**Hand-over after the customer visit: micro hobby servo motor**

The customer sells a small teaching robot online to schools and families. They need a 9 g class positional servo to lift its arm, supplied with horns and screws, 500,000 sets a year. Children build the robot, so the arm gets jammed, held back and turned by hand past its end. Most of today's returns are for broken gears or missing small items.

What it must do:
- Turn 180° in all, at 500°/s unloaded on 5 V.
- Give 0.055 N·m working and 0.17 N·m stalled. The arm's load is 0.37 kg, 15 mm from the axis.
- Have under 3° of free play at the horn.
- Survive a one-minute stall, and 1 m drops in the kit box.

What it must fit:
- A panel cut-out of 23.2 × 12.6 mm, with holes 28.4 mm apart for 1.7 mm screws. The output axis stands 5.4 mm from the middle of the cut-out, along its length.
- 18 mm of room behind the panel's mounting face, and 18 mm in front of it with horn and screw fitted.
- The usual 20-tooth, 4.8 mm spline, so that horns customers already own fit. Links are 1 mm wire.
- A three-pin header, 2.54 mm pitch with 0.64 mm pins, 150 mm from the servo: ground, supply, pulse. The supply is 4.8 to 6 V and the port gives 1 A. Pulses run from 0.5 to 2.5 ms, every 20 ms.

Mass is to stay under 10 g without lead and accessories. Use is indoors, dry, at 0 to 40 °C.

They will pay 1.80 US dollars a set, packed. That is tight.

Our works mould plastics and rubber, die-cast zinc, stamp, turn and mill small metal parts, hob gears and populate circuit boards. Regular suppliers cover sintered parts, springs, bearings, motors, sensors, fasteners, cable and packaging.

# The design

## What the arm asks of a 10 g motor drive

The load asks 0.37 × 9.81 × 0.015 = 0.054 N·m, about a third of the stall torque. The stall case sizes the teeth and shafts, because a jammed arm reaches it every time.

A brushed motor of 10 × 8 × 11.4 mm gives about 1 mN·m stalled and 22,000 rpm free on 4.5 V. With four greased stages at 65 % overall, 0.17 N·m needs a ratio of about 261. A speed of 500°/s is 83 rpm, which allows 264 at most. The ratio therefore has almost no freedom, and I set it at 261:1.

## Four stages on two axes

Three equal stages would need 6.4:1 each. At the output, a 7-tooth pinion of module 0.4 would then drive a 45-tooth wheel 18 mm across, and the cut-out is 12.6 mm wide. So there are four stages: 9:47, 10:38, 8:32 and 7:23.

With each gear on its own shaft in a row, the centres add up to 5.6 + 6 + 6 + 6 = 23.6 mm, more than the whole cut-out. Folding the train solves this. The first and third gears spin on one pin, 6 mm from the output. The second spins on the output's own axis, under the output gear. The motor stands upright at the far end, 11.6 mm from the output, which leaves room beside it for a position sensor.

## Teeth: plastic, and honest about stall

Metal gears would stand abuse better, but mass and price rule them out. The output gear alone is about 0.28 cm³: 0.4 g in acetal, 2.4 g in brass. That would take a 9 g servo to about 11 g. Moulding also makes each wheel and its pinion in one shot.

At stall the torque grows from 1 mN·m to about 4.7, 16, 57 and 170 mN·m. The last mesh carries 0.17 / 0.0046 = 37 N. Modules therefore rise from 0.2 to 0.4, and wheel faces from 0.8 to 3.75 mm. A pressure angle of 22.5° and positive shifts broaden the small pinions' roots.

The motor pinion and the first two gears are plain nylon. The third is glass-filled nylon, strong enough to give up tooth thickness to its mates. The output gear is acetal. I estimate root stresses at stall of 43 MPa in the nylon, 55 in the acetal and 67 in the third gear. With the notch at the root counted, the third gear's pinion may see 115 MPa, just over the 110 MPa at which nylon with 30 % glass yields. The gate is therefore to lie opposite a tooth, so that the weld line runs through the middle of a tooth and not through a root. That leaves the stress as it is, so the third gear has 50 % glass, which bears about 150 MPa when damp; wear on its mates is to be tested. Damp nylon yields at 55 MPa and acetal at 65, less at 40 °C. With notch and repeated jams their roots aren't shown to last, so fatigue has to be worked out before release.

Backlash is smallest where it shows most. The last mesh has 0.03 mm, which is 0.03 / 4.6 rad = 0.37° at the horn. The first has 0.05 mm, which appears as only 0.01°.

## Shafts and plain bearings

Ball bearings would use up the price, so every bearing is plain. The output's 4.9 mm neck runs in the top cover with 0.06 mm of play over 1.7 mm. Its lower end sits on the sensor's 1.2 mm shaft.

The last mesh pushes sideways with 37 / cos 22.5° = 40 N. About 30 N of that reaches the sensor shaft, some 4.4 mm beyond its sleeve: 132 N·mm / 0.17 mm³ = 780 MPa. Brass would bend, so the shaft is hardened stainless steel.

The gear pin is a bought 1.2 × 13 mm hardened pin, pressed into the middle case and held at its top by the cover. Between those supports, 8.6 mm apart, the same 40 N acts 2.2 mm below the upper one: 40 × 6.4 × 2.2 / 8.6 = 65 N·mm, or about 385 MPa. Left free at the top, it would be a cantilever: 40 × 6.4 = 256 N·mm, or about 1,500 MPa.

Pressing on a horn pushes the output gear down. That push passes through the second gear to a crescent on the deck, and so spares the sensor.

## Knowing the angle, and stopping in time

A magnetic sensor would not wear, but a 5 kΩ potentiometer costs less and brings the lower shaft with it. A flat keys it to the output gear, and a flat on its body clocks it in the case.

Its track covers 220°. A lug on the output gear meets shoulders in the top cover at ±95°, so a hand-turned horn stops before the track ends at ±110°. At stall the lug presses with 0.17 / 0.00415 = 41 N on 1.3 × 0.85 mm of ABS: 37 MPa, where about 45 yields. A hand can turn harder, so its torque must be settled and the lug and shoulders enlarged to suit.

## Three mouldings round one deck

The motor and sensor load from below and the gears from above, so the deck between them belongs to a middle case open at both ends. Top and bottom covers close it. All three are ABS mouldings with walls of about 1 mm, drawn along the output axis without slides. Even the lead slot is formed by a tapered blade on the core.

The middle case carries all three shaft centres in one mould half. The output's bore and the pin's socket share one core in the top cover. Four 1 × 17 mm screws clamp the stack and form their threads in the top cover.

The tabs are 1.5 mm thick. Stall torque over their 28.4 mm hole pitch puts only 6 N on each mounting screw.

## Board, lead and what a jam does

The board lies flat under motor and sensor. It seats on four fingers of the middle case, 0.2 mm clear of the motor. The motor's length can vary within that gap before its tabs are soldered.

A small controller reads pulse and potentiometer and drives the motor through a 1.8 A bridge. Firmware gives the motor no more than 4.8 V at the bridge, brakes it to rest before a reversal, and cuts a lasting stall to 40 % of its current: 0.31² A² × 5.8 Ω = 0.56 W.

The flat three-core lead leaves by a slot in the end wall, which a tongue on the middle case closes. A ridge in the bottom cover squeezes the lead from 1.2 to 0.9 mm against the board, so a tug meets friction there before it reaches the joints. About 190 mm hangs free, ending in a three-way socket.

## Horns travel loose

A horn on the spline would let a knock in the post force the gears. Single, double and cross horns therefore ship off the servo, in a zip bag with their screw and two mounting screws. One closed bag also keeps the small items together, but each has to be weighed to show that none is missing.

## Assembly and service

1. Press the potentiometer into the middle case, then the motor with its pinion, then the gear pin.
2. Drop on the three loose gears and grease them. Key on the output gear with an anvil behind the sensor shaft.
3. Fit the top cover. Place the board, with its lead already soldered on, and solder the motor and sensor.
4. Close the bottom cover, drive the screws, sweep the range and pack.

Four screws open the case for new gears. Changing the motor means unsoldering the board from motor and sensor.

## Check against the brief

- **Cut-out:** to be tested. The case is nominally 22.8 × 12.5 mm, but the width leaves only 0.05 mm a side, which play between the sections can use up, so a panel gauge must confirm it, or the case be made narrower.
- **Holes, axis offset, spline and plug:** met, with 2.2 mm holes 28.4 mm apart, the axis 5.4 mm off, 20 teeth on 4.8 mm, and 2.54 mm pitch for 0.64 mm pins.
- **Wire links:** met, with 1.1 mm holes in the horns.
- **Supply range, pulses, 0 to 40 °C:** to be tested.
- **Room:** met, with 15.5 mm behind the mounting face and 16.3 mm in front with horn and screw.
- **Mass:** estimated at about 9 g against 10; not shown until mouldings and populated board are weighed.
- **Travel:** met, ±90° inside stops at ±95°.
- **Speed and torque:** 0.12 s for 60° and 0.17 N·m by calculation with 4.5 V at the motor, with almost no reserve; to be tested. The working 0.055 N·m is met, at a third of that. On a 4.8 V supply, bridge and lead, at an estimated 0.4 Ω, take about 0.3 V and leave 4.8 - 0.3 = 4.5 V. A motor wound for 5 V would then give only 0.17 × 4.5 / 5 = 0.153 N·m, so this one is wound to give its torque and speed on 4.5 V.
- **Current:** met in a stall, at 0.7 × 5 / 4.5 = 0.78 A with the 4.5 V winding. A sudden reversal at full speed could draw twice that, 1.56 A, from a port that gives 1 A, so the firmware brakes the motor to rest first; the short peak that remains is to be tested.
- **Lead reach:** met, about 190 mm for 150.
- **Free play:** estimated at 2° at nominal sizes. Tolerances of the neck, its bearing and the third gear's bore can add about 0.1 mm at the last mesh, or 1.2°. That misses the 3°, so these fits must be tightened; to be tested.
- **One-minute stall and 1 m drops:** to be tested.
- **Price:** not costed; 1.80 dollars at 500,000 sets a year has to be shown before release. Moulded gears, plain bearings, the potentiometer and slide-free moulds serve it.

The trade-offs are mine. There is no clutch, so a forced horn can still strip a tooth. Broken gears are among the customer's main returns, so that need is missed, and I ask them: may the robot's arm have a slipping joint beyond the horn, at extra cost? It would have to slip above the stall torque of 0.17 N·m and below about 0.17 × 65 / 55 = 0.20 N·m, where the output gear's teeth yield. How to hold so narrow a band, and at what price, has to be worked out. The last mesh has a contact ratio of only 1.11 with the play taken up, and less if the centres spread further: about 1.0 at the edge of their 0.1 mm position zone, and below 1 if the fits are at their loosest too. They must be held closer, or the tips lengthened. The rated load leaves some position error, and an arm with the brief's own 0.37 kg at 15 mm may hunt until the firmware is tuned on a board. Nothing seals out dust or water, which indoor use allows.

Still to do:

1. Before release: stall samples of the third gear and the motor.
2. Before release: settle the slipping joint with the customer; the model that follows doesn't have it.
3. Before release: work out the fatigue of the tooth roots, enlarge the stops for a hand's torque, tighten the fits and centres of the last mesh, and cost the set.

design.py (build123d, millimetres) builds the pieces and their assembly, and ends with product, the parts list, where each made piece names the folder of its shop programs. Its other words: bodies: what moves as one, the first standing still; joins: how the copies of a body hold; joints: a tree, each at 0 in the pose drawn; flexible: thin and springy; stops: copies that meet at the end of a range; couples: gears, screws, belts and cables; cables: drawn only; order: each copy with the way it comes from, and how far; show: about six seconds of the product at work; beside: lies by the product; part_of: the larger machine; in_place: wound, tied or threaded where it sits; yearly: how many are made in a year; spec: the ratings, loads, sizes and flows of such a product; drives: what moves each axis; tools: tool points with their payload; tolerances: datums, sizes and fits that matter, by piece. Part 1 of 2:

FILE: design.py
"""9 g micro servo: a motor, four spur stages and a potentiometer in a case of three mouldings, with its lead, horns and screws.

The servo's own frame: Z runs along the output axis from the base, X along the case toward the lead end.
"""

from math import acos, atan, cos, degrees, pi, radians, sin, tan

from build123d import *


# Case
LEAD_END, MOTOR_END, WIDTH = 6.0, -16.8, 12.5
LENGTH, CASE_MID = LEAD_END - MOTOR_END, (LEAD_END + MOTOR_END) / 2
WALL = 1.0
DRAFT, CORNER_R, SEAM_BREAK = 0.5, 0.3, 0.12
LOWER_SEAM, UPPER_SEAM = 8.0, 15.5
FINGER, FINGER_W, JOINT_PLAY, LEAD_IN = 1.0, 1.3, 0.05, 0.3  # what sets the sections to each other

# Bottom cover
RAMP_X, RAMP_ANGLE = 1.1, 32
BEVEL_H, BEVEL_W = 2.0, 0.8
RAMP = Plane(Pos(RAMP_X, 0, 0) * Rot(0, -RAMP_ANGLE, 0))
RECESS_Y, RECESS_R = 3.8, 1.0
MOTOR_RECESS_X, MOTOR_RECESS_Z = -14.3, 1.2
LEAD_RECESS_X, LEAD_RECESS_Z = 3.6, 3.4
SLOT_W, SLOT_Z, SLOT_LIP_X, SLOT_DRAFT, TONGUE_Z = 3.8, 1.0, 2.2, 3, 3.0  # lead slot and the tongue that closes it
TONGUE_LAP, TONGUE_R = 0.7, 0.4  # the tongue lies in a rebate on each side of the slot, and its end is round for the lead
GRIP_X, GRIP_SQUEEZE = -2.4, 0.25  # the ridge that pinches the lead against the board, by this share of its thickness
BACKSTOP_X, BACKSTOP_Y, BACKSTOP_W = 2.7, 3.0, 1.4  # two posts that back the tongue and keep the potentiometer in its seat

# Top cover
DECK_Z, DECK_END_Z, DECK_CURVE_X, DECK_SAG, ROOF_T = 21.8, 21.0, -8.6, 0.27, 1.2
TAB_SPAN, TAB_T, TAB_PITCH, TAB_HOLE = 32.2, 1.5, 28.4, 2.2  # fits the 23.2 x 12.6 panel cut-out of the 9 g class
TAB_W, TAB_EDGE_R = 12.2, 0.2
TOWER_R, TOWER_TOP = 5.9, 26.0
BOSS_X, BOSS_W, BOSS_TOP, PIP_R = -8.7, 5.4, 25.1, 1.5
PANEL_X, PANEL_L, PANEL_W, PANEL_DEPTH = -12.9, 5.1, 9.8, 0.15
DIMPLE_X, DIMPLE_D, DIMPLE_Z = -12.4, 1.7, 21.0
COVER_WALL, SKIRT_WALL, TOWER_ROOM_R, WHEEL_ROOM_R, PINION_ROOM_R = 1.1, 1.05, 5.05, 5.15, 2.0
TOWER_ROOF, BEARING_R, THRUST_Z, SOCKET_TOP = 1.0, 3.4, 24.0, 25.4  # the output's bearing and the pin's socket both begin at THRUST_Z

# Case screws: two at each end; those at the lead end lie sunk in counterbores
MOTOR_END_INSET, SCREW_INSET = 1.2, 1.35
CASE_SCREW_D, CASE_SCREW_L, CASE_HEAD_D, CASE_HEAD_H, LEAD_SEAT_Z = 1.0, 17, 1.8, 0.85, 3.8
CLEAR_D, PILOT_D, THREAD_GRIP, POST_R = 1.1, 0.8, 2.5, 1.4
SCREW_ENDS = [(MOTOR_END + MOTOR_END_INSET, MOTOR_RECESS_Z), (LEAD_END - SCREW_INSET, LEAD_SEAT_Z)]
SCREWS = [(x, side * (WIDTH / 2 - SCREW_INSET), seat) for x, seat in SCREW_ENDS for side in (1, -1)]

# Gear train: (module, pinion teeth, wheel teeth) from the motor on, 261:1 in all
STAGES = [(0.2, 9, 47), (0.25, 10, 38), (0.3, 8, 32), (0.4, 7, 23)]
# Each stage's pinion shift, pinion addendum, wheel addendum and room over the tips, in modules. The tips are long enough for the mesh as
# the load opens it: contact ratios 1.25, 1.28, 1.25 and 1.11 with the play taken up. The glass-filled third gear gives up tooth thickness
# to its mates: at stall the roots bear 43 MPa in nylon (yield 55 when damp), 55 in acetal (65) and 67 in the third gear (150)
TOOTH_FORMS = [(0.35, 0.92, 1.15, 0.25), (0.3, 0.98, 1.08, 0.25), (0.55, 0.82, 1.25, 0.2), (0.1, 1.02, 0.78, 0.2)]
PRESSURE_ANGLE, BACKLASH = 22.5, [0.05, 0.05, 0.04, 0.03]  # more where nylon swells, least at the output
CENTRES = [m * (small + large) / 2 for m, small, large in STAGES]
PIN_X = -CENTRES[3]
MOTOR_X = PIN_X - CENTRES[0]
SEAT_Z, GEAR_DECK_Z, SPIGOT_Z, SPIGOT_X = 14.6, 15.6, 16.1, 1.4  # the middle case's deck and the pads that centre the top cover
GEAR_Z = [15.8, 16.8, 17.95, 20.1]  # undersides of the three compound gears and the output gear
WHEEL_FACE = [0.8, 0.9, 1.95, 3.75]
GEAR_TOP = [17.9, 20.05, 23.85]
SHAFT_D, RUN_PLAY, NECK_PLAY = 1.2, 0.04, 0.06  # gear pin and sensor shaft; play on the diameter
SEAT_GRIP, PIN_GRIP, PINION_GRIP, KEY_GRIP, HORN_GRIP = 0.04, 0.012, 0.015, 0.02, 0.06  # interference across each fit; a horn's allows for the nylon's swelling
CENTRE_ZONE, BORE_BAND = 0.1, [-0.03, 0.035]  # what the moulds hold: position of a shaft's hole, and size of a gear's bore
BEARING_BAND, NECK_BAND = [-0.025, 0.05], [-0.05, 0.025]  # the output's neck runs free at the tight end of both
WEB_R, WEB_RIM, WEB_DEPTH = 1.8, 1.1, [0.2, 0.3, 0.55]  # the sunk web of each wheel, which hides its gate
GATE_R, TRACK_W, TRACK_DEPTH = 2.7, 1.1, 0.15  # a track in the deck under the first gear's gate: each gate has 0.5 for its vestige
INSIDE_R = 0.3
THRUST_R, THRUST_ANGLE = 2.0, 115  # the crescent under the second gear, open toward the first
PIN_Z, PIN_L = 12.25, 13
PINION_Z, PINION_H, PINION_CAP = 15.5, 2.2, 0.6

# Output
SPLINE_D, SPLINE_ROOT_D, SPLINE_TEETH, SPLINE_Z, SPLINE_TIP = 4.8, 4.4, 20, 26.4, 29.5  # the 20-tooth 4.8 mm micro servo spline
NECK_D, SPLINE_TIP_R = 4.9, 0.6
LUG_INNER_R, LUG_R, LUG_TOP, LUG_ANGLE, SHOULDER_ANGLE = 3.5, 4.8, 24.85, 36, 15
OUTPUT_HUB_R, OUTPUT_POCKET_R, OUTPUT_WEB = 1.4, 2.8, 1.2
KEY_Z, KEY_TOP, KEY_FLAT, END_ROOM = 21.8, 23.6, 0.3, 0.2  # the flat on the sensor shaft, and the room over its shoulder and tip
HORN_PILOT_D, HORN_PILOT_DEPTH = 1.6, 5.0
TRAVEL, STOP_ANGLE, STALL_TORQUE = 90, 95, 0.17

# Motor, potentiometer and board
MOTOR_D, MOTOR_FLATS, MOTOR_L, MOTOR_CAP_L, MOTOR_SHAFT_D = 10, 8, 11.4, 1.8, 0.8
ARMATURE_D, ARMATURE_Z, ARMATURE_L, AIR_GAP, MOTOR_HOLES = 6.2, -8.0, 6.9, 0.2, (2.4, 6.6)
MOTOR_KEY_FLAT, BUSH_PLAY = 0.25, 0.02  # the flat that drives the pinion, from the axis; play in the motor's and potentiometer's own bushes
LEG_OUT = 0.3  # how far tabs and legs stand out under the board
BUSH_D, BUSH_H, REAR_BOSS_D, MOTOR_TAB_Y = 4.0, 0.6, 3.0, 3.3
POT_D, POT_H, POT_SLEEVE_D, POT_LEG_X, POT_LEG_PITCH = 9.4, 3.4, 2.0, -6.6, 2.0
POT_FLAT, POT_ANGLE = 4.3, 220  # the flat that clocks the body, from the axis; the length of the track
WIPER_D, WIPER_T, WIPER_Z = 7.0, 0.8, -2.6
SEAT_DEPTH, SEAT_MOUTH, RIB_W = 3.0, 0.12, 1.6
BOARD_T, BOARD_W, BOARD_X0, BOARD_X1, BOARD_CORNER = 0.8, 9.9, -15.5, 2.4, 3.5
BOARD_TAPER_L, BOARD_TAPER_W = 1.6, 0.4  # the lead end narrows with the bottom cover's bevels
FINGER_X, BOARD_GAP = (-7.9, -3.1), 0.2  # the board seats on four fingers alone; the gap takes the motor's length tolerance before the tabs are soldered
BOARD_TOP = SEAT_Z - MOTOR_L - BOARD_GAP
BOARD_Z = BOARD_TOP - BOARD_T
BOARD_BOSS_HOLE, BOARD_TAB_HOLE, BOARD_LEG_HOLE, LEAD_PAD_X = 3.3, 1.0, 0.8, -4.4

# Horns
HUB_D, HUB_H, ARM_T, ARM_TIP_R, SHORT_ARM_W = 7.0, 4.0, 1.5, 2.0, 3.8
HOLE_D, FIRST_HOLE, HOLE_PITCH, HORN_HOLE_D, HEAD_SEAT_D, HEAD_SEAT_DEPTH = 1.1, 5.0, 2.0, 2.4, 4.7, 0.7
SOCKET_DEPTH = 2.5

# Lead and plug: three sockets at 2.54 mm for 0.64 mm square pins
CORE_D, PLUG_PITCH = 1.2, 2.54
PLUG_L, PLUG_W, PLUG_T, PLUG_COLLAR_L, PLUG_COLLAR_W, PLUG_COLLAR_T, PLUG_CELL = 13.0, 7.6, 2.5, 4.8, 8.2, 2.8, 1.9
CONTACT_Y, CONTACT_L, BARREL_L = 1.6, 10.6, 4.4

# Loose screws (thread, length, head diameter, head height) and the bag
HORN_SCREW, MOUNT_SCREW = (2.0, 5.0, 4.2, 1.5), (1.7, 6.5, 2.8, 1.5)
WASHER_T, WASHER_RIM = 0.35, 0.35  # the flange under the horn screw's head
POINT = 0.7  # length of a screw's point, in diameters
FILM, BAG_H, ZIP_X, MOUTH_X = 0.05, 4.4, 21.0, 33.5
ZIP_RIBS = [(0, 1.2, 1.0), (1.9, 0.6, 0.45)]  # the zip and the rib beside it: distance from ZIP_X, width and height
BAG_SEAM = [(ZIP_X, -88), (ZIP_X, -43), (-5, -44.8), (-29.5, -46.5), (-34, -51), (-33.5, -68.5), (-23.5, -87), (-9.5, -87)]
BAG_CREST = [(14, -84), (14, -46.5), (-5, -48), (-22, -52), (-26, -56), (-26, -68), (-21.5, -83.5), (-9.5, -84)]

UP = (Align.CENTER, Align.CENTER, Align.MIN)


def level(z):
    return Plane.XY.offset(z)


def polar(r, angle):
    return (r * cos(radians(angle)), r * sin(radians(angle)))


def case_outline(z, inset=0.0):
    with BuildSketch(level(z)) as outline:
        with Locations((CASE_MID, 0)):
            RectangleRounded(LENGTH - 2 * inset, WIDTH - 2 * inset, CORNER_R)
    return outline.sketch


def corner_pad(z, x, y, radius):
    """A square with rounded corners that reaches from (x, y) out past the nearest corner of the case."""
    size = 6
    with BuildSketch(level(z)) as pad:
        with Locations((x + size / 2 * (1 if x > CASE_MID else -1), y + size / 2 * (1 if y > 0 else -1))):
            RectangleRounded(size, size, radius)
    return pad.sketch


def screw_post(z, x, y, grow=0.0):
    r = POST_R + grow
    return corner_pad(z, x - r * (1 if x > CASE_MID else -1), y - r * (1 if y > 0 else -1), r)


def motor_outline(z, grow=0.0, x=0.0):
    with BuildSketch(level(z)) as outline:
        with Locations((x, 0)):
            Circle(MOTOR_D / 2 + grow)
            Rectangle(MOTOR_FLATS + 2 * grow, 2 * MOTOR_D, mode=Mode.INTERSECT)
    return outline.sketch


def pot_outline(z, grow=0.0):
    with BuildSketch(level(z)) as outline:
        Circle(POT_D / 2 + grow)
        with Locations((-POT_FLAT - grow, 0)):
            Rectangle(POT_D, POT_D, align=(Align.MAX, Align.CENTER), mode=Mode.SUBTRACT)
    return outline.sketch


def sector(z, inner, outer, start, end):
    with BuildSketch(level(z)) as shape:
        with BuildLine():
            CenterArc((0, 0), outer, start, end - start)
            CenterArc((0, 0), inner, start, end - start)
            for angle in (start, end):
                Line(polar(inner, angle), polar(outer, angle))
        make_face()
    return shape.sketch


def slot_outline(x, bottom, top, inset=0.0):
    """The tapered lead slot across the case, at x."""
    half = lambda z: SLOT_W / 2 - inset + (z - SLOT_Z) * tan(radians(SLOT_DRAFT))
    with BuildSketch(Plane.YZ.offset(x)) as outline:
        Polygon((-half(bottom), bottom), (half(bottom), bottom), (half(top), top), (-half(top), top), align=None)
    return outline.sketch


def teeth(z, stage, pinion, phase):
    """Involute teeth of a stage's pinion or wheel, with round roots; the first tooth points along phase."""
    m, count = STAGES[stage][0], STAGES[stage][1 if pinion else 2]
    shift, addendum, mate_addendum, tip_room = TOOTH_FORMS[stage]
    if not pinion:
        shift, addendum, mate_addendum = -shift, mate_addendum, addendum
    alpha, pitch_r = radians(PRESSURE_ANGLE), m * count / 2
    base_r, tip_r, root_r = pitch_r * cos(alpha), pitch_r + m * (addendum + shift), pitch_r - m * (mate_addendum + tip_room - shift)
    thickness = m * (pi / 2 + 2 * shift * tan(alpha)) - BACKLASH[stage] / 2
    involute = lambda a: tan(a) - a
    half = lambda r: degrees(thickness / (2 * pitch_r) + involute(alpha) - involute(acos(min(base_r / r, 1))))
    foot_r = max(base_r, root_r + 0.45 * m)
    radii = [foot_r + (tip_r - foot_r) * (k / 4) ** 1.5 for k in range(5)]
    with BuildSketch(level(z)) as outline:
        with BuildLine():
            for k in range(count):
                a, step = phase + 360 * k / count, 360 / count
                Spline([polar(r, a - half(r)) for r in radii])
                ThreePointArc(polar(tip_r, a - half(tip_r)), polar(tip_r, a), polar(tip_r, a + half(tip_r)))
                Spline([polar(r, a + half(r)) for r in reversed(radii)])
                ThreePointArc(polar(foot_r, a + half(foot_r)), polar(root_r, a + step / 2), polar(foot_r, a + step - half(foot_r)))
        make_face()
    return outline.sketch


def gap_toward(stage, angle):
    """The phase of a stage's wheel that turns a tooth gap toward angle."""
    return angle + 180 / STAGES[stage][2]


def serration(z, crest_d, root_d, count):
    """Round crests and round flutes."""
    step, crest_r, root_r = 360 / count, crest_d / 2, root_d / 2
    with BuildSketch(level(z)) as outline:
        with BuildLine():
            for k in range(2 * count):
                a = k * step / 2
                ThreePointArc(polar((crest_r + root_r) / 2, a - step / 4), polar(root_r if k % 2 else crest_r, a), polar((crest_r + root_r) / 2, a + step / 4))
        make_face()
    return outline.sketch


def key_outline(z, d, flat, grip=0.0):
    """A shaft with one flat, or with grip the bore that is pressed on to it."""
    with BuildSketch(level(z)) as outline:
        Circle((d - grip) / 2)
        with Locations((flat - grip / 2, 0)):
            Rectangle(d, 2 * d, align=(Align.MIN, Align.CENTER), mode=Mode.SUBTRACT)
    return outline.sketch


def cup(inset, top):
    """The bottom cover's body, or with inset the room in it: a drafted box with a ramp, bevelled along base and ramp."""
    slope = BEVEL_W / BEVEL_H
    edge = WIDTH / 2 - BEVEL_W - inset * (1 + slope**2) ** 0.5
    with BuildPart() as bevels:
        for face in (Plane.XY, RAMP):
            with BuildSketch(Plane(origin=face.origin, x_dir=(0, 1, 0), z_dir=face.x_dir)):
                Polygon((edge - slope, -1), (WIDTH, -1), (WIDTH, 2 * BEVEL_H), (edge + 2 * BEVEL_W, 2 * BEVEL_H), align=None)
                mirror(about=Plane.YZ)
            extrude(amount=LENGTH, both=True)
        if not inset:
            with Locations(((MOTOR_RECESS_X + LEAD_RECESS_X) / 2, 0, 0)):
                Box(LEAD_RECESS_X - MOTOR_RECESS_X, 2 * WIDTH, 2 * LOWER_SEAM, mode=Mode.INTERSECT)
    with BuildPart() as body:
        extrude(case_outline(top, inset), amount=inset - top, taper=DRAFT)
        with Locations(RAMP.offset(inset)):
            Box(LENGTH, 2 * WIDTH, LENGTH, align=(Align.CENTER, Align.CENTER, Align.MAX), mode=Mode.SUBTRACT)
        add(bevels.part, mode=Mode.SUBTRACT)
    return body.part


def screw_way(z, x, y, depth):
    """The open groove for a case screw in an inside corner: widest at z, and depth long (negative: downward)."""
    r = CLEAR_D / 2 + abs(depth) * tan(radians(DRAFT))
    with BuildPart() as way:
        with BuildSketch(level(z)):
            with Locations((x, y)):
                Circle(r)
        extrude(amount=depth, taper=DRAFT)
    return way.part


def rebate():
    """The room for the middle case's tongue in the bottom cover's end wall"""
    back = LEAD_END - WALL - JOINT_PLAY
    with BuildPart() as room:
        extrude(slot_outline(back, 0, LOWER_SEAM, -TONGUE_LAP), amount=2 * WALL)
        with BuildSketch(Plane.XZ):
            Polygon((back, 0), (back + LOWER_SEAM * tan(radians(DRAFT)), 0), (back, LOWER_SEAM), align=None)
        extrude(amount=WIDTH, both=True, mode=Mode.SUBTRACT)
    return room.part


def make_bottom_cover():
    recesses = [(MOTOR_RECESS_X, MOTOR_RECESS_Z, 1), (LEAD_RECESS_X, LEAD_RECESS_Z, -1)]
    with BuildPart() as room:
        add(cup(WALL, LOWER_SEAM))
        for x, y, seat in SCREWS:
            add(screw_way(LOWER_SEAM, x, y, seat + WALL - LOWER_SEAM))
        for side in (1, -1):
            for (x, _, inward), top in zip(recesses, (BOARD_TOP, LEAD_SEAT_Z + WALL)):  # the pads at the motor end keep the motor in its seat
                extrude(corner_pad(top, x + inward * WALL, side * (RECESS_Y - WALL), RECESS_R + WALL), amount=-top, taper=-DRAFT, mode=Mode.SUBTRACT)
        with BuildSketch(level(LOWER_SEAM)):  # the lead slot parts this block into a rib under each backstop
            with Locations((BACKSTOP_X, 0)):
                Rectangle(LEAD_END, 2 * BACKSTOP_Y + BACKSTOP_W, align=(Align.MIN, Align.CENTER))
        extrude(amount=-LOWER_SEAM, taper=-DRAFT, mode=Mode.SUBTRACT)
        with BuildSketch(Plane.XZ):  # the lead's grip
            with Locations((GRIP_X, WALL)):
                Trapezoid(1.2, BOARD_Z - (1 - GRIP_SQUEEZE) * CORE_D - WALL, 50, align=(Align.CENTER, Align.MIN))
        extrude(amount=SLOT_W / 2 + 0.5, both=True, mode=Mode.SUBTRACT)
    with BuildPart() as cover:
        add(cup(0, LOWER_SEAM))
        chamfer(cover.faces().sort_by(Axis.Z)[-1].edges(), SEAM_BREAK)
        add(room.part, mode=Mode.SUBTRACT)
        with BuildPart() as backstops:  # they also set the cover to the middle case's end wall
            with BuildSketch(level(LOWER_SEAM)):
                with Locations([(BACKSTOP_X, side * BACKSTOP_Y) for side in (1, -1)]):
                    Rectangle(LEAD_END - WALL - JOINT_PLAY - BACKSTOP_X, BACKSTOP_W, align=(Align.MIN, Align.CENTER))
            extrude(amount=SEAT_Z - POT_H - END_ROOM - LOWER_SEAM, taper=DRAFT)
            chamfer(backstops.edges().group_by(Axis.Z)[-1].group_by(Axis.X)[-1], LEAD_IN)
        for x, z, _ in recesses:
            for side in (1, -1):
                extrude(corner_pad(z, x, side * RECESS_Y, RECESS_R), amount=-z, taper=-DRAFT, mode=Mode.SUBTRACT)
        extrude(slot_outline(0, SLOT_Z, LOWER_SEAM), amount=2 * LEAD_END, mode=Mode.SUBTRACT)
        extrude(slot_outline(SLOT_LIP_X, 0, LOWER_SEAM), amount=LEAD_END, mode=Mode.SUBTRACT)
        add(rebate(), mode=Mode.SUBTRACT)
        with Locations([(x, y, 0) for x, y, _ in SCREWS]):
            Cylinder(CLEAR_D / 2, LEAD_SEAT_Z + WALL, align=UP, mode=Mode.SUBTRACT)
        with Locations([(x, y, 0) for x, y, seat in SCREWS if seat == LEAD_SEAT_Z]):
            Cylinder(CASE_HEAD_D / 2 + JOINT_PLAY, LEAD_SEAT_Z, align=UP, mode=Mode.SUBTRACT)
    return cover.part


def make_middle_case():
    rib_z, reach = SEAT_Z - SEAT_DEPTH, WALL + JOINT_PLAY + FINGER / 2
    fingers = [(x, side * (WIDTH / 2 - reach), side * 90) for x in FINGER_X for side in (1, -1)]
    with BuildPart() as spigot:  # a raised pad at each end of the deck centres the top cover
        extrude(case_outline(UPPER_SEAM, SKIRT_WALL + JOINT_PLAY / 2), amount=SPIGOT_Z - UPPER_SEAM)
        chamfer(spigot.faces().sort_by(Axis.Z)[-1].edges(), LEAD_IN)
        with Locations(((MOTOR_X + SPIGOT_X) / 2, 0, GEAR_DECK_Z)):
            Box(SPIGOT_X - MOTOR_X, WIDTH, WALL, align=UP, mode=Mode.SUBTRACT)
        for x, y, _ in SCREWS:
            extrude(screw_post(0, x, y, 2 * JOINT_PLAY), amount=DECK_Z, mode=Mode.SUBTRACT)
    with BuildPart() as room:
        extrude(case_outline(LOWER_SEAM, WALL), amount=SEAT_Z - LOWER_SEAM, taper=DRAFT)
        fillet(room.faces().sort_by(Axis.Z)[-1].edges(), 0.7 * INSIDE_R)
        for x, y, _ in SCREWS:
            add(screw_way(LOWER_SEAM, x, y, SEAT_Z - LOWER_SEAM))
        with BuildSketch(level(rib_z)):  # ribs that grip motor and potentiometer, and the boss of the gear pin
            with Locations((MOTOR_X, 0), (0, 0)):
                Rectangle(RIB_W, WIDTH)
            with Locations((CASE_MID, 0)):
                Rectangle(LENGTH, RIB_W)
            with Locations((PIN_X, 0)):
                Rectangle(-2 * (MOTOR_X + MOTOR_FLATS / 2 - PIN_X) + WALL, SHAFT_D + 2 * WALL)
        extrude(amount=SEAT_DEPTH, taper=-DRAFT, mode=Mode.SUBTRACT)
        with BuildSketch(level(LOWER_SEAM)):  # ribs that carry the fingers
            for x, y, toward_wall in fingers:
                with Locations(Location((x, y), toward_wall) * Pos(-FINGER / 2, 0)):
                    Rectangle(FINGER + WALL, FINGER_W, align=(Align.MIN, Align.CENTER))
        extrude(amount=SEAT_Z - LOWER_SEAM, taper=-DRAFT, mode=Mode.SUBTRACT)
        extrude(motor_outline(rib_z, -SEAT_GRIP / 2, MOTOR_X), amount=SEAT_DEPTH)
        extrude(motor_outline(rib_z, SEAT_MOUTH, MOTOR_X), amount=2 * LEAD_IN, taper=20)
        extrude(pot_outline(rib_z, -SEAT_GRIP / 2), amount=SEAT_DEPTH)
        extrude(pot_outline(rib_z, SEAT_MOUTH), amount=2 * LEAD_IN, taper=20)
    with BuildPart() as case:
        extrude(case_outline(LOWER_SEAM), amount=UPPER_SEAM - LOWER_SEAM, taper=DRAFT)
        chamfer(case.faces().sort_by(Axis.Z)[-1].edges(), SEAM_BREAK)
        add(spigot.part)
        add(room.part, mode=Mode.SUBTRACT)
        with BuildPart() as pegs:  # fingers that centre the bottom cover and seat the board
            with BuildSketch(level(LOWER_SEAM)):
                with Locations([(x, y) for x, y, _ in fingers]):
                    Rectangle(FINGER_W, FINGER)
            extrude(amount=BOARD_TOP - LOWER_SEAM, taper=DRAFT)
            feet = pegs.edges().group_by(Axis.Z)[0].group_by(Axis.Y)
            chamfer(feet[0] + feet[-1], LEAD_IN)
        with BuildPart():  # the tongue that closes the lead slot
            extrude(slot_outline(LEAD_END - WALL, TONGUE_Z, LOWER_SEAM, JOINT_PLAY - TONGUE_LAP), amount=WALL)
            with BuildSketch(Plane.XZ) as section:
                lean = (LOWER_SEAM - TONGUE_Z) * tan(radians(DRAFT))
                Polygon((LEAD_END - WALL + lean, TONGUE_Z), (LEAD_END - lean, TONGUE_Z), (LEAD_END, LOWER_SEAM), (LEAD_END - WALL, LOWER_SEAM), align=None)
                fillet(section.vertices().group_by(Axis.Y)[0], TONGUE_R)
            extrude(amount=WIDTH, both=True, mode=Mode.INTERSECT)
        with Locations((PIN_X, 0, GEAR_DECK_Z)):  # thrust pad under the first gear
            Cylinder(WEB_R, GEAR_Z[0] - GEAR_DECK_Z, align=UP)
        with BuildSketch(level(GEAR_DECK_Z)):
            with Locations((PIN_X, 0)):
                Circle(GATE_R + TRACK_W / 2)
                Circle(GATE_R - TRACK_W / 2, mode=Mode.SUBTRACT)
        extrude(amount=-TRACK_DEPTH, mode=Mode.SUBTRACT)
        extrude(sector(GEAR_DECK_Z, POT_SLEEVE_D / 4, THRUST_R, -THRUST_ANGLE, THRUST_ANGLE), amount=GEAR_Z[1] - GEAR_DECK_Z)  # takes the push on a horn
        with Locations((PIN_X, 0, GEAR_Z[0])):
            CounterSinkHole((SHAFT_D - PIN_GRIP) / 2, SHAFT_D / 2 + 0.1, GEAR_Z[0] - PIN_Z, 40)
        for x, d in ((MOTOR_X, BUSH_D), (0, POT_SLEEVE_D)):  # for the motor's bush and the potentiometer's sleeve
            with Locations((x, 0, SEAT_Z)):
                Cylinder((d + RUN_PLAY) / 2, GEAR_Z[1] - SEAT_Z, align=UP, mode=Mode.SUBTRACT)
        with Locations([(x, y, SEAT_Z) for x, y, _ in SCREWS]):
            Cylinder(CLEAR_D / 2, SPIGOT_Z - SEAT_Z, align=UP, mode=Mode.SUBTRACT)
    return case.part


def above_deck(drop=0.0):
    """The side outline of all that lies over the deck, which curves down toward the motor end."""
    with BuildSketch(Plane.XZ) as outline:
        with BuildLine():
            curve = ThreePointArc((MOTOR_END, DECK_END_Z - drop), ((MOTOR_END + DECK_CURVE_X) / 2, DECK_Z - DECK_SAG - drop), (DECK_CURVE_X, DECK_Z - drop))
            Polyline(curve @ 1, (LEAD_END, DECK_Z - drop), (LEAD_END, SPLINE_TIP), (MOTOR_END, SPLINE_TIP), curve @ 0)
        make_face()
    return outline.sketch


def make_top_cover():
    roof_z, tower_ceiling = DECK_Z - ROOF_T, TOWER_TOP - TOWER_ROOF
    with BuildPart() as room:
        extrude(case_outline(UPPER_SEAM, SKIRT_WALL), amount=DECK_Z - UPPER_SEAM, taper=DRAFT)
        extrude(above_deck(ROOF_T), amount=WIDTH, both=True, mode=Mode.SUBTRACT)
        for x, y, _ in SCREWS:
            extrude(screw_post(UPPER_SEAM, x, y), amount=DECK_Z - UPPER_SEAM, taper=-DRAFT, mode=Mode.SUBTRACT)
        with BuildSketch(level(UPPER_SEAM)):
            Circle(TOWER_ROOM_R)
        extrude(amount=tower_ceiling - UPPER_SEAM, taper=DRAFT)
        fillet(room.faces().sort_by(Axis.Z)[-1].edges(), 0.7 * INSIDE_R)
        with BuildSketch(level(UPPER_SEAM)):  # room for the second gear's wheel
            Circle(WHEEL_ROOM_R)
        extrude(amount=GEAR_Z[2] + END_ROOM - UPPER_SEAM, taper=DRAFT)
        with BuildSketch(level(roof_z)):
            SlotCenterPoint((PIN_X / 2, 0), (PIN_X, 0), 2 * PINION_ROOM_R)
        extrude(amount=THRUST_Z - roof_z, taper=DRAFT)
        for side in (1, -1):  # the shoulders that stop the output's lug
            start, end = sorted(side * (STOP_ANGLE + LUG_ANGLE / 2 + a) for a in (0, SHOULDER_ANGLE))
            extrude(sector(THRUST_Z, NECK_D / 2, TOWER_R, start, end), amount=TOWER_TOP - THRUST_Z, mode=Mode.SUBTRACT)
        for x, r in ((0, BEARING_R), (PIN_X, PIP_R)):  # bosses of the output's bearing and of the pin's socket
            with Locations((x, 0, THRUST_Z)):
                Cylinder(r, TOWER_TOP - THRUST_Z, align=UP, mode=Mode.SUBTRACT)
        with Locations((DIMPLE_X, 0, DIMPLE_Z - COVER_WALL)):
            Cone(DIMPLE_D / 2 + 0.2, DIMPLE_D / 2 + 0.7, COVER_WALL, align=UP, mode=Mode.SUBTRACT)
    with BuildPart() as panel:
        with BuildSketch(level(DECK_Z)):
            with Locations((PANEL_X, 0)):
                RectangleRounded(PANEL_L, PANEL_W, CORNER_R)
        extrude(amount=-COVER_WALL)
        extrude(above_deck(PANEL_DEPTH), amount=WIDTH, both=True, mode=Mode.INTERSECT)
    with BuildPart() as tabs:
        with BuildSketch(level(UPPER_SEAM)):
            with Locations((CASE_MID, 0)):
                RectangleRounded(TAB_SPAN, TAB_W, CORNER_R)
        extrude(amount=TAB_T, taper=DRAFT)
        fillet(tabs.faces().sort_by(Axis.Z)[-1].edges(), TAB_EDGE_R)
    with BuildPart() as cover:
        extrude(case_outline(UPPER_SEAM), amount=SPLINE_TIP - UPPER_SEAM, taper=DRAFT)
        extrude(above_deck(), amount=WIDTH, both=True, mode=Mode.SUBTRACT)
        add(tabs.part)
        with BuildSketch(level(DECK_Z)):
            Circle(TOWER_R)
        extrude(amount=TOWER_TOP - DECK_Z, taper=DRAFT)
        with BuildSketch(level(DECK_Z)):
            with Locations((BOSS_X / 2, 0)):
                RectangleRounded(-BOSS_X, BOSS_W, CORNER_R)
        extrude(amount=BOSS_TOP - DECK_Z, taper=DRAFT)
        with BuildSketch(level(BOSS_TOP)):
            SlotCenterPoint((PIN_X / 2, 0), (PIN_X, 0), 2 * PIP_R)
        extrude(amount=TOWER_TOP - BOSS_TOP, taper=2)
        add(panel.part, mode=Mode.SUBTRACT)
        add(room.part, mode=Mode.SUBTRACT)
        with Locations((DIMPLE_X, 0, DIMPLE_Z)):
            Cylinder(DIMPLE_D / 2, COVER_WALL, align=UP, mode=Mode.SUBTRACT)
        with Locations([(CASE_MID + side * TAB_PITCH / 2, 0, UPPER_SEAM) for side in (1, -1)]):
            Cylinder(TAB_HOLE / 2, TAB_T, align=UP, mode=Mode.SUBTRACT)
        with Locations(Plane(origin=(0, 0, THRUST_Z), z_dir=(0, 0, -1))):  # the output's bearing
            CounterSinkHole((NECK_D + NECK_PLAY) / 2, NECK_D / 2 + 0.25, TOWER_TOP - THRUST_Z, 70)
        with Locations(Plane(origin=(PIN_X, 0, THRUST_Z), z_dir=(0, 0, -1))):  # socket of the gear pin
            CounterSinkHole(SHAFT_D / 2 + 0.01, SHAFT_D / 2 + 0.16, SOCKET_TOP - THRUST_Z, 90)
        for x, y, seat in SCREWS:  # pilot holes
            tip = seat + CASE_SCREW_L
            with Locations((x, y, UPPER_SEAM)):
                Cylinder(PILOT_D / 2, max(tip + 0.5, DECK_END_Z - WALL) - UPPER_SEAM, align=UP, mode=Mode.SUBTRACT)
                Cylinder(CLEAR_D / 2, tip - THREAD_GRIP - UPPER_SEAM, align=UP, mode=Mode.SUBTRACT)
    return cover.part


def compound_gear(stage, wheel_side, pinion_side):
    """The wheel of one stage under the pinion of the next; the sides say where their mates stand"""
    height = GEAR_TOP[stage] - GEAR_Z[stage]
    with BuildPart() as gear:
        extrude(teeth(0, stage, False, gap_toward(stage, wheel_side)), amount=WHEEL_FACE[stage])
        extrude(teeth(WHEEL_FACE[stage], stage + 1, True, pinion_side), amount=height - WHEEL_FACE[stage])
        with BuildSketch(Plane.XZ) as web:
            rim, depth = STAGES[stage][0] * STAGES[stage][2] / 2 - WEB_RIM, WEB_DEPTH[stage]
            Polygon((WEB_R, 0), (rim, 0), (rim - INSIDE_R, depth), (WEB_R + INSIDE_R, depth), align=None)
            fillet(web.vertices().group_by(Axis.Y)[-1], INSIDE_R)
        revolve(axis=Axis.Z, mode=Mode.SUBTRACT)
        with Locations(Plane(origin=(0, 0, 0), z_dir=(0, 0, -1))):
            CounterSinkHole((SHAFT_D + RUN_PLAY) / 2, SHAFT_D / 2 + 0.2, height, 60)
    return gear.part


def make_first_gear():
    return compound_gear(0, 180, 0)


def make_second_gear():
    return compound_gear(1, 180, 180)


def make_third_gear():
    return compound_gear(2, 0, 0)


def make_motor_pinion():
    with BuildPart() as pinion:
        extrude(teeth(0, 0, True, 0), amount=PINION_H)
        extrude(key_outline(0, MOTOR_SHAFT_D, MOTOR_KEY_FLAT, PINION_GRIP), amount=PINION_H - PINION_CAP, mode=Mode.SUBTRACT)
        Cone(MOTOR_SHAFT_D / 2 + LEAD_IN / 3, MOTOR_KEY_FLAT - PINION_GRIP, 1.5 * LEAD_IN, align=UP, mode=Mode.SUBTRACT)  # lead-in
    return pinion.part


def make_output_gear():
    z, face = GEAR_Z[3], WHEEL_FACE[3]
    tip = SPLINE_TIP - z
    with BuildPart() as shaft:
        extrude(serration(SPLINE_Z - z, SPLINE_D, SPLINE_ROOT_D, SPLINE_TEETH), amount=SPLINE_TIP - SPLINE_Z)
        with BuildSketch(Plane.XZ) as blank:
            Rectangle(NECK_D / 2, tip, align=Align.MIN)
            fillet(blank.vertices().group_by(Axis.Y)[-1].sort_by(Axis.X)[-1], SPLINE_TIP_R)
        revolve(axis=Axis.Z, mode=Mode.INTERSECT)
    with BuildPart() as gear:
        extrude(teeth(0, 3, False, gap_toward(3, 180)), amount=face)
        with Locations(level(face)):
            Cylinder(NECK_D / 2, SPLINE_Z - z - face, align=UP)
        extrude(sector(face, LUG_INNER_R, LUG_R, -LUG_ANGLE / 2, LUG_ANGLE / 2), amount=LUG_TOP - z - face)  # stop lug
        add(shaft.part)
        with BuildSketch(Plane.XZ) as pocket:  # cored between hub and rim
            Polygon((OUTPUT_HUB_R, 0), (OUTPUT_POCKET_R, 0), (OUTPUT_POCKET_R - 0.1, face - OUTPUT_WEB), (OUTPUT_HUB_R + 0.1, face - OUTPUT_WEB), align=None)
            fillet(pocket.vertices().group_by(Axis.Y)[-1], 1.5 * INSIDE_R)
        revolve(axis=Axis.Z, mode=Mode.SUBTRACT)
        extrude(key_outline(0, SHAFT_D, KEY_FLAT, KEY_GRIP), amount=KEY_TOP + END_ROOM - z, mode=Mode.SUBTRACT)
        with BuildSketch(Plane.XZ):  # a round pilot with a lead-in, and a ramp on to the flat
            r, ramp_z = (SHAFT_D - KEY_GRIP) / 2, KEY_Z + END_ROOM - z
            Polygon((0, 0), (r + LEAD_IN / 3, 0), (r, LEAD_IN), (r, ramp_z), (0, ramp_z + r), align=None)
        revolve(axis=Axis.Z, mode=Mode.SUBTRACT)
        with Locations(level(tip)):
            CounterSinkHole(HORN_PILOT_D / 2, HORN_PILOT_D / 2 + 0.25, HORN_PILOT_DEPTH, 60)
    return gear.part


def horn(long_arms, short_arms=()):
    """A horn lying on its flat face; each arm is (direction, number of holes)."""
    last = lambda holes: FIRST_HOLE + (holes - 1) * HOLE_PITCH
    with BuildPart() as part:
        with BuildSketch():
            Circle(HUB_D / 2)
            for angle, holes in long_arms:
                lean = degrees(acos((HUB_D / 2 - ARM_TIP_R) / last(holes)))
                end = Vector(polar(last(holes), angle))
                Polygon(polar(HUB_D / 2, angle - lean), end + polar(ARM_TIP_R, angle - lean), end + polar(ARM_TIP_R, angle + lean), polar(HUB_D / 2, angle + lean), align=None)
                with Locations(end):
                    Circle(ARM_TIP_R)
            for angle, holes in short_arms:
                SlotCenterPoint(polar(last(holes) / 2, angle), polar(last(holes), angle), SHORT_ARM_W)
        extrude(amount=ARM_T)
        with BuildSketch(Plane.XZ) as hub:
            Polygon((0, ARM_T), (HUB_D / 2 - 0.05, ARM_T), (HUB_D / 2 - 0.1, HUB_H), (0, HUB_H), align=None)
            fillet(hub.vertices().group_by(Axis.Y)[-1].sort_by(Axis.X)[-1], 0.2)
        revolve(axis=Axis.Z)
        extrude(serration(HUB_H, SPLINE_D - HORN_GRIP, SPLINE_ROOT_D - HORN_GRIP, SPLINE_TEETH), amount=-SOCKET_DEPTH, mode=Mode.SUBTRACT)
        with Locations(level(HUB_H)):
            CounterSinkHole(HORN_HOLE_D / 2, SPLINE_D / 2 + 0.1, HUB_H)
        Cylinder(HEAD_SEAT_D / 2, HEAD_SEAT_DEPTH, align=UP, mode=Mode.SUBTRACT)
        with Locations([polar(last(k + 1), angle) for angle, holes in (*long_arms, *short_arms) for k in range(holes)]):
            Cylinder(HOLE_D / 2, ARM_T, align=UP, mode=Mode.SUBTRACT)
    return part.part


def make_single_horn():
    return horn([(0, 6)])


def make_double_horn():
    return horn([(0, 6), (180, 6)])


def make_cross_horn():
    return horn([(0, 6), (180, 7)], [(90, 2), (270, 2)])


def board_corners():
    x0, x1, y = BOARD_X0, BOARD_X1, BOARD_W / 2
    half = [(x1, y - BOARD_TAPER_W), (x1 - BOARD_TAPER_L, y), (x0 + BOARD_CORNER, y), (x0, y - BOARD_CORNER)]
    return half + [(x, -across) for x, across in reversed(half)]


def make_board():
    with BuildPart() as board:
        with BuildSketch():
            Polygon(board_corners(), align=None)
            with Locations((MOTOR_X, 0)):
                Circle(BOARD_BOSS_HOLE / 2, mode=Mode.SUBTRACT)
            with Locations((MOTOR_X, MOTOR_TAB_Y), (MOTOR_X, -MOTOR_TAB_Y)):
                Circle(BOARD_TAB_HOLE / 2, mode=Mode.SUBTRACT)
            with Locations([(POT_LEG_X, k * POT_LEG_PITCH) for k in (-1, 0, 1)]):
                Circle(BOARD_LEG_HOLE / 2, mode=Mode.SUBTRACT)
        extrude(amount=BOARD_T)
    return board.part


def make_motor_can():
    """Can, magnets and front bush, with the front face at z = 0"""
    length = MOTOR_L - MOTOR_CAP_L
    with BuildPart() as can:
        extrude(motor_outline(0), amount=-length)
        fillet(can.faces().sort_by(Axis.Z)[-1].edges(), 0.3)
        Cylinder(BUSH_D / 2, BUSH_H, align=UP)
        with Locations(level(-length)):
            Cylinder(ARMATURE_D / 2 + AIR_GAP, length - 1, align=UP, mode=Mode.SUBTRACT)
        Hole((MOTOR_SHAFT_D + BUSH_PLAY) / 2)
        with GridLocations(*MOTOR_HOLES, 2, 2):
            Hole(0.5, 0.4)
    return can.part


def make_motor_cap():
    """Brush cap with its rear boss and two solder tabs"""
    with BuildPart() as cap:
        extrude(motor_outline(-MOTOR_L), amount=MOTOR_CAP_L)
        with Locations(level(-MOTOR_L - BOARD_T)):
            Cylinder(REAR_BOSS_D / 2, BOARD_T, align=UP)
        with Locations([(0, side * MOTOR_TAB_Y, BOARD_Z - LEG_OUT - SEAT_Z) for side in (1, -1)]):
            Box(0.9, 0.2, BOARD_GAP + BOARD_T + LEG_OUT, align=UP)
        with Locations(level(-MOTOR_L)):
            Cylinder((MOTOR_SHAFT_D + BUSH_PLAY) / 2, MOTOR_CAP_L, align=UP, mode=Mode.SUBTRACT)
    return cap.part


def make_motor_rotor():
    """Shaft with its flat, three-pole armature and commutator"""
    with BuildPart() as rotor:
        with BuildSketch(level(ARMATURE_Z)):
            Circle(ARMATURE_D / 2)
            with PolarLocations(ARMATURE_D / 2, 3):
                SlotOverall(3.4, 0.9, mode=Mode.SUBTRACT)
        extrude(amount=ARMATURE_L)
        with Locations(level(MOTOR_CAP_L - MOTOR_L + 0.1)):
            Cylinder(1.0, 2, align=UP)
        with Locations(level(AIR_GAP - MOTOR_L)):
            Cylinder(MOTOR_SHAFT_D / 2, MOTOR_L - AIR_GAP + PINION_Z - SEAT_Z, align=UP)
        extrude(key_outline(PINION_Z - SEAT_Z, MOTOR_SHAFT_D, MOTOR_KEY_FLAT), amount=PINION_H - PINION_CAP)
        chamfer(rotor.faces().sort_by(Axis.Z)[-1].edges(), 0.1)
    return rotor.part


def make_potentiometer():
    """Body, brass sleeve and three stiff legs, with the seating face at z = 0"""
    shoulder_z, sheet = BOARD_TOP + BOARD_GAP - SEAT_Z, 0.3
    with BuildPart() as pot:
        extrude(pot_outline(0), amount=-POT_H)
        chamfer(pot.faces().sort_by(Axis.Z)[-1].edges(), 0.2)
        Cylinder(POT_SLEEVE_D / 2, GEAR_Z[1] - END_ROOM - SEAT_Z, align=UP)
        Hole((SHAFT_D + BUSH_PLAY) / 2)
        with Locations(level(WIPER_Z - JOINT_PLAY)):
            Cylinder(WIPER_D / 2 + 0.2, WIPER_T + 2 * JOINT_PLAY, align=UP, mode=Mode.SUBTRACT)
        for k in (-1, 0, 1):
            with Locations((POT_LEG_X - sheet / 2, k * POT_LEG_PITCH, -POT_H - sheet)):
                Box(-POT_LEG_X - 3, 1.2, sheet, align=(Align.MIN, Align.CENTER, Align.MIN))
            with Locations((POT_LEG_X, k * POT_LEG_PITCH, shoulder_z)):
                Box(sheet, 1.2, -POT_H - shoulder_z, align=UP)
                Box(sheet, 0.65, BOARD_GAP + BOARD_T + LEG_OUT, align=(Align.CENTER, Align.CENTER, Align.MAX))
    return pot.part


def make_sensor_shaft():
    """The potentiometer's shaft with its wiper disc, and the flat that keys it to the output gear"""
    with BuildPart() as shaft:
        with Locations(level(WIPER_Z)):
            Cylinder(WIPER_D / 2, WIPER_T, align=UP)
        with Locations(level(-POT_H)):
            Cylinder(SHAFT_D / 2, KEY_Z - SEAT_Z + POT_H, align=UP)
        extrude(key_outline(KEY_Z - SEAT_Z, SHAFT_D, KEY_FLAT), amount=KEY_TOP - KEY_Z)
        chamfer(shaft.faces().sort_by(Axis.Z)[-1].edges(), 0.1)
    return shaft.part


def make_gear_pin():
    with BuildPart() as pin:
        Cylinder(SHAFT_D / 2, PIN_L, align=UP)
        chamfer(pin.edges().filter_by(GeomType.CIRCLE), 0.1)
    return pin.part


def tapping_screw(d, length, head_d, head_h):
    """A pointed pan head screw with a cross recess."""
    with BuildPart() as screw:
        with BuildSketch(Plane.XZ):
            with BuildLine():
                Polyline((0, head_h), (0, -length), (0.12 * d, -length), (d / 2, POINT * d - length), (d / 2, 0), (head_d / 2, 0), (head_d / 2, 0.45 * head_h))
                TangentArc((head_d / 2, 0.45 * head_h), (head_d / 2 - 0.55 * head_h, head_h), tangent=(0, 1))
                Line((head_d / 2 - 0.55 * head_h, head_h), (0, head_h))
            make_face()
        revolve(axis=Axis.Z)
        for side in (Plane.XZ, Plane.YZ):
            with BuildSketch(side):
                Polygon((-0.1 * head_d, 0.3 * head_h), (0.1 * head_d, 0.3 * head_h), (0.29 * head_d, head_h), (-0.29 * head_d, head_h), align=None)
            extrude(amount=0.07 * head_d, both=True, mode=Mode.SUBTRACT)
    return screw.part


def make_case_screw():
    return tapping_screw(CASE_SCREW_D, CASE_SCREW_L, CASE_HEAD_D, CASE_HEAD_H)


def make_horn_screw():
    d, length, washer_d, head_h = HORN_SCREW
    with BuildPart() as screw:
        add(tapping_screw(d, length, washer_d - 2 * WASHER_RIM, head_h))
        Cylinder(washer_d / 2, WASHER_T, align=UP)
    return screw.part


def make_mounting_screw():
    return tapping_screw(*MOUNT_SCREW)


def make_plug_housing():
    """The three-way socket housing: the wires enter at y = 0, the pins at the far end."""
    mid = PLUG_COLLAR_T / 2
    cells = [(k * PLUG_PITCH, 0, mid) for k in (-1, 0, 1)]
    along_y = (Align.CENTER, Align.MIN, Align.CENTER)
    with BuildPart() as plug:
        with Locations((0, 0, mid)):
            Box(PLUG_W, PLUG_L, PLUG_T, align=along_y)
            chamfer(plug.edges().filter_by(Axis.Y).group_by(Axis.Z)[0], 0.4)
            Box(PLUG_COLLAR_W, PLUG_COLLAR_L, PLUG_COLLAR_T, align=along_y)
        with Locations(cells):
            Box(PLUG_CELL, CONTACT_Y + CONTACT_L, PLUG_CELL, align=along_y, mode=Mode.SUBTRACT)
            Box(1.0, PLUG_L, 1.0, align=along_y, mode=Mode.SUBTRACT)
        with Locations([(x, CONTACT_Y + BARREL_L + 0.8, 0) for x, _, _ in cells]):  # windows for the contacts' lances
            Box(1.2, 2.4, mid, align=UP, mode=Mode.SUBTRACT)
        with Locations((0, PLUG_COLLAR_L / 2 + 0.4, PLUG_COLLAR_T)):
            Hole(0.5, 0.1)
    return plug.part


def make_socket_contact():
    """A box socket with its lance and crimp barrel, along y"""
    box, barrel = PLUG_CELL - 0.1, BARREL_L
    along_y = (Align.CENTER, Align.MIN, Align.CENTER)
    with BuildPart() as contact:
        with Locations((0, barrel, 0)):
            Box(box, CONTACT_L - barrel, box, align=along_y)
            Box(0.64, CONTACT_L - barrel, 0.64, align=along_y, mode=Mode.SUBTRACT)
        with BuildSketch(Plane.XZ):
            Circle(box / 2 - 0.05)
            Circle(CORE_D / 2 + 0.02, mode=Mode.SUBTRACT)
        extrude(amount=-barrel)
        with BuildSketch(Plane.YZ):
            Polygon((barrel + 0.05, -box / 2 - 0.3), (barrel + 1.8, -box / 2), (barrel + 0.05, -box / 2), align=None)
        extrude(amount=0.4, both=True)
    return contact.part

def make_zip_bag():
    with BuildPart() as bag:
        for skin, mode in ((0, Mode.ADD), (FILM, Mode.SUBTRACT)):
            sections = []
            for z, corners in ((skin, BAG_SEAM), (0.8, BAG_SEAM), (BAG_H - skin, BAG_CREST)):
                with BuildSketch(level(z), mode=Mode.PRIVATE) as section:
                    Polygon(corners, align=None)
                    if skin:
                        offset(amount=-2 * skin, kind=Kind.INTERSECTION)
                sections.append(section.sketch)
            loft(sections, ruled=True, mode=mode)
        (_, y0), (_, y1) = BAG_SEAM[:2]
        with BuildSketch(Plane.XZ.offset(-y1)) as ribs:
            for x, width, height in ZIP_RIBS:
                with Locations((ZIP_X + x, 0)):
                    Rectangle(width, height, align=Align.MIN)
            fillet(ribs.vertices().filter_by(lambda corner: corner.Y > FILM), 0.25)
        extrude(amount=y1 - y0)
        with Locations((ZIP_X, y0, 0)):
            Box(MOUTH_X - ZIP_X, y1 - y0, 3 * FILM, align=Align.MIN)
        with Locations((ZIP_X - 1, y0 + 1, FILM)):  # the mouth
            Box(MOUTH_X - ZIP_X + 1, y1 - y0 - 2, FILM, align=Align.MIN, mode=Mode.SUBTRACT)
    return bag.part


SERVO = Pos(0, 0, WIDTH / 2) * Rot(90, 0, 0)
SHAFT_WAY, BASE_WAY = [0, -1, 0], [0, 1, 0]
PLUG = Pos(10, -30.2, 0) * Rot(0, 0, -24) * Rot(7, 0, 0)


def at(x, y, z):
    """A point of the servo's frame in the product's."""
    return [x, -z, y + WIDTH / 2]


def lying(x, y, heading, screw):
    d, length, head_d, _ = screw
    tilt = degrees(atan((head_d - d) / 2 / (length - POINT * d)))
    return Pos(x, y, FILM + head_d / 2 * cos(radians(tilt))) * Rot(0, 0, heading) * Rot(0, -90 + tilt, 0)


# The lead's middle core from its pad to the plug, and the way from the black core to the white one
LEAD = [
    (at(LEAD_PAD_X, 0, BOARD_Z - CORE_D / 2), (0, 0, 1)),
    (at(BOARD_X1, 0, BOARD_Z - CORE_D / 2), (0, 0, 1)),
    (at(LEAD_END, 0, TONGUE_Z - CORE_D / 2), (0, 0, 1)),
    ((8.6, -3.6, 5.8), (0.15, 0.3, 1)),
    ((11.3, -6.1, 4.6), (0.6, 0.4, 0.8)),
    ((14.4, -11.3, 2.6), (0.9, 0.4, 0.5)),
    ((17.4, -17.2, 0.8), (1, 0.45, 0.1)),
    ((19.6, -22.6, 0.65), (1, 0.3, 0)),
    ((20.6, -26.2, 0.7), (1, 0.2, 0)),
    ((20.9, -28.9, 1.8), (1, 0.2, 0)),
    ((20.7, -30.0, 4.5), (1, 0.2, 0)),
    ((20.1, -28.9, 7.2), (1, 0.2, 0)),
    ((19.4, -26.2, 8.3), (1, 0.2, 0)),
    ((18.0, -20.2, 8.4), (1, 0.25, 0)),
    ((15.8, -11.1, 8.0), (0.9, 0.3, -0.4)),
    ((12.6, -4.1, 7.2), (0.6, 0.35, -0.7)),
    ((8.8, 1.2, 6.0), (0.2, 0.2, -1)),
    ((3.8, 4.6, 4.4), (0, -0.1, -1)),
    ((-1.7, 6.2, 3.0), (0, -0.3, -1)),
    ((-8.8, 4.9, 2.0), (0.1, -0.3, -1)),
    ((-17.7, 2.3, 1.8), (0.1, -0.3, -1)),
    ((-25.1, 0.1, 1.8), (0.1, -0.3, -1)),
    ((-28.6, -3.0, 1.8), (0.3, -0.2, -1)),
    ((-31.3, -10.4, 1.8), (0.3, 0, -1)),
    ((-31.0, -19.8, 1.8), (0.3, 0.1, -1)),
    ((-27.4, -29.5, 1.8), (0.4, 0.2, -1)),
    ((-23.1, -37.4, 1.8), (0.4, 0.3, -1)),
    ((-17.4, -42.1, 1.8), (0.2, 0.5, -1)),
    ((-11.7, -42.8, 1.7), (0, 0.7, -0.7)),
    ((-5.0, -41.1, 1.8), (-0.3, 1, 0)),
    ((2.5, -39.0, 2.1), (-0.3, 0.6, 0.8)),
    ((7.2, -35.6, 1.9), (0.3, -0.3, 1)),
]


def lead_core(k):
    """The points and directions of the black (-1), red (0) or white (1) core."""
    spots = [Vector(*spot) for spot, _ in LEAD]
    inlet = [(PLUG * Pos(k * PLUG_PITCH, y, PLUG_COLLAR_T / 2)).position for y in (0, CONTACT_Y + 3)]
    ways = [Vector(1, 0, 0)] * 2 + [((b - spot).normalized() + (spot - a).normalized()).normalized() for a, spot, b in zip(spots[1:], spots[2:], [*spots[3:], inlet[0]])]
    points = [spot + (Vector(across) - way * way.dot(Vector(across))).normalized() * (k * CORE_D) for spot, way, (_, across) in zip(spots, ways, LEAD)]
    ways += [(inlet[1] - inlet[0]).normalized()] * 2
    return [["case", list(point), list(way)] for point, way in zip(points + inlet, ways)]


if __name__ == "__main__":
    case_screw, mounting_screw, contact = make_case_screw(), make_mounting_screw(), make_socket_contact()
    assembly = Compound(children=[
        SERVO * make_middle_case(),  # Middle case-1
        SERVO * make_top_cover(),  # Top cover-1
        SERVO * make_bottom_cover(),  # Bottom cover-1
        *[SERVO * Pos(*spot) * Rot(180, 0, 0) * case_screw for spot in SCREWS],  # Case screw
        SERVO * Pos(PIN_X, 0, PIN_Z) * make_gear_pin(),  # Gear pin-1
        SERVO * Pos(PIN_X, 0, GEAR_Z[0]) * make_first_gear(),  # First gear-1
        SERVO * Pos(0, 0, GEAR_Z[1]) * make_second_gear(),  # Second gear-1
        SERVO * Pos(PIN_X, 0, GEAR_Z[2]) * make_third_gear(),  # Third gear-1
        SERVO * Pos(0, 0, GEAR_Z[3]) * make_output_gear(),  # Output gear-1
        SERVO * Pos(MOTOR_X, 0, PINION_Z) * make_motor_pinion(),  # Motor pinion-1
        SERVO * Pos(MOTOR_X, 0, SEAT_Z) * make_motor_can(),  # Motor can-1
        SERVO * Pos(MOTOR_X, 0, SEAT_Z) * make_motor_cap(),  # Motor brush cap-1
        SERVO * Pos(MOTOR_X, 0, SEAT_Z) * make_motor_rotor(),  # Motor rotor-1
        SERVO * Pos(0, 0, SEAT_Z) * make_potentiometer(),  # Potentiometer-1
        SERVO * Pos(0, 0, SEAT_Z) * make_sensor_shaft(),  # Potentiometer shaft-1
        SERVO * Pos(0, 0, BOARD_Z) * make_board(),  # Control board-1
        PLUG * make_plug_housing(),  # Plug housing-1
        *[PLUG * Pos(k * PLUG_PITCH, CONTACT_Y, PLUG_COLLAR_T / 2) * contact for k in (-1, 0, 1)],  # Socket contact
        Pos(-4.3, -66.7, FILM) * Rot(0, 0, 223) * make_single_horn(),  # Single horn-1
        Pos(-13.4, -66.1, FILM + HUB_H) * Rot(0, 0, 65) * Rot(180, 0, 0) * make_double_horn(),  # Double horn-1
        Pos(4.6, -63.4, FILM) * Rot(0, 0, 66) * make_cross_horn(),  # Cross horn-1
        lying(-6.4, -75.3, -73, HORN_SCREW) * make_horn_screw(),  # Horn screw-1
        lying(-9.2, -78.1, -42, MOUNT_SCREW) * mounting_screw,  # Mounting screw-1
        lying(-2.3, -82.3, 18, MOUNT_SCREW) * mounting_screw,  # Mounting screw-2
        make_zip_bag(),  # Zip bag-1
    ])

MOTOR = "brushed DC motor M10, 10 x 8 x 11.4 with flatted 0.8 mm shaft, 4.5 V 0.78 A stalled, 1 mN m, 22000 rpm"
POTENTIOMETER = f"potentiometer 5 kOhm, 9.4 mm round with a flat, hardened stainless 1.2 mm shaft, {POT_ANGLE} degrees"
SERVO_PLUG = "servo lead with power and signal plug, 3-way 2.54 mm, crimped socket contacts, 6 V DC 3 A"
BAG_CONTENTS = ["Single horn-1", "Double horn-1", "Cross horn-1", "Horn screw-1", "Mounting screw-1", "Mounting screw-2"]


def moulded(folder, material, finish):
    return {"folder": folder, "material": material, "finish": finish}


def bought_screw(kind, d, length, pitch, finish):
    return {"bought": f"{kind} head tapping screw for plastics {d:g} x {length:g}, cross recess", "material": "steel", "finish": finish,
            "threads": [{"male": True, "d": d, "pitch": -pitch, "from": [0, 0, 0], "to": [0, 0, -length]}]}


def hinge(name, x, z, **more):
    return {"name": name, "type": "hinge", "on": "case", "moves": name, "at": at(x, 0, z), "axis": SHAFT_WAY, **more}


def mesh(stage, follows, drive, between):
    return {"follows": follows, "drive": drive, "ratio": -STAGES[stage][2] / STAGES[stage][1], "between": between}


def put(*copies, way=SHAFT_WAY, travel=15):
    return {"put": list(copies), "from": way, "travel": travel}


product = {
    "name": "9 g micro servo with horns",
    "yearly": 500000,
    "pieces": {
        "Top cover": moulded("top_cover", "ABS", "black plastic"),
        "Middle case": moulded("middle_case", "ABS", "black plastic"),
        "Bottom cover": moulded("bottom_cover", "ABS", "black plastic"),
        "Motor pinion": moulded("motor_pinion", "PA6", "white plastic"),
        "First gear": moulded("first_gear", "PA6", "white plastic"),
        "Second gear": moulded("second_gear", "PA6", "white plastic"),
        "Third gear": moulded("third_gear", "PA6-GF50", "white plastic"),
        "Output gear": moulded("output_gear", "acetal (POM)", "white plastic"),
        "Single horn": moulded("single_horn", "PA6", "white plastic"),
        "Double horn": moulded("double_horn", "PA6", "white plastic"),
        "Cross horn": moulded("cross_horn", "PA6", "white plastic"),
        "Control board": {"folder": "control_board", "material": "FR4", "finish": "green plastic"},
        "Motor can": {"bought": MOTOR, "material": "steel", "finish": "zinc steel", "grams": 2.3},
        "Motor brush cap": {"bought": MOTOR, "material": "PA6", "finish": "black plastic", "grams": 0.2},
        "Motor rotor": {"bought": MOTOR, "material": "steel", "finish": "copper", "grams": 1.2},
        "Potentiometer": {"bought": POTENTIOMETER, "material": "PA6", "finish": "black plastic", "grams": 0.6},
        "Potentiometer shaft": {"bought": POTENTIOMETER, "material": "stainless steel 420", "finish": "stainless steel", "grams": 0.15},
        "Gear pin": {"bought": f"hardened and ground steel pin {SHAFT_D:g} x {PIN_L}, 58 HRC", "material": "bearing steel 100Cr6", "finish": "steel"},
        "Case screw": bought_screw("pan", CASE_SCREW_D, CASE_SCREW_L, 0.3, "nickel"),
        "Horn screw": bought_screw("pan washer", *HORN_SCREW[:2], 0.6, "nickel"),
        "Mounting screw": bought_screw("pan", *MOUNT_SCREW[:2], 0.6, "blackened steel"),
        "Plug housing": {"bought": SERVO_PLUG, "material": "PA6", "finish": "black plastic", "grams": 0.2},
        "Socket contact": {"bought": SERVO_PLUG, "material": "phosphor bronze", "finish": "brass", "grams": 0.06},
        "Zip bag": {"bought": "zip bag 45 x 55 below the zip, polyethylene film 0.05", "material": "LDPE", "finish": "clear", "flexible": True, "grams": 0.3},
    },
    "bodies": {
        "case": ["Middle case-1"],
        "output": ["Output gear-1", "Potentiometer shaft-1"],
        "third gear": ["Third gear-1"],
        "second gear": ["Second gear-1"],
        "first gear": ["First gear-1"],
        "rotor": ["Motor rotor-1", "Motor pinion-1"],
    },
    "joins": [
        ["Gear pin-1", "Middle case-1", "press"],
        ["Motor can-1", "Middle case-1", "press"],
        ["Potentiometer-1", "Middle case-1", "press"],
        ["Motor pinion-1", "Motor rotor-1", "press"],
        ["Output gear-1", "Potentiometer shaft-1", "press"],  # the flat drives it; second gear and cover hold it endwise
        ["Motor brush cap-1", "Control board-1", "solder"],
        ["Potentiometer-1", "Control board-1", "solder"],
    ],
    "joints": [
        hinge("output", 0, TOWER_TOP, range=[-STOP_ANGLE, STOP_ANGLE]),
        hinge("third gear", PIN_X, GEAR_Z[2]),
        hinge("second gear", 0, GEAR_Z[1]),
        hinge("first gear", PIN_X, GEAR_Z[0]),
        hinge("rotor", MOTOR_X, SEAT_Z),
    ],
    "stops": [{"joint": "output", "at": side * STOP_ANGLE, "between": ["Output gear-1", "Top cover-1"]} for side in (1, -1)],
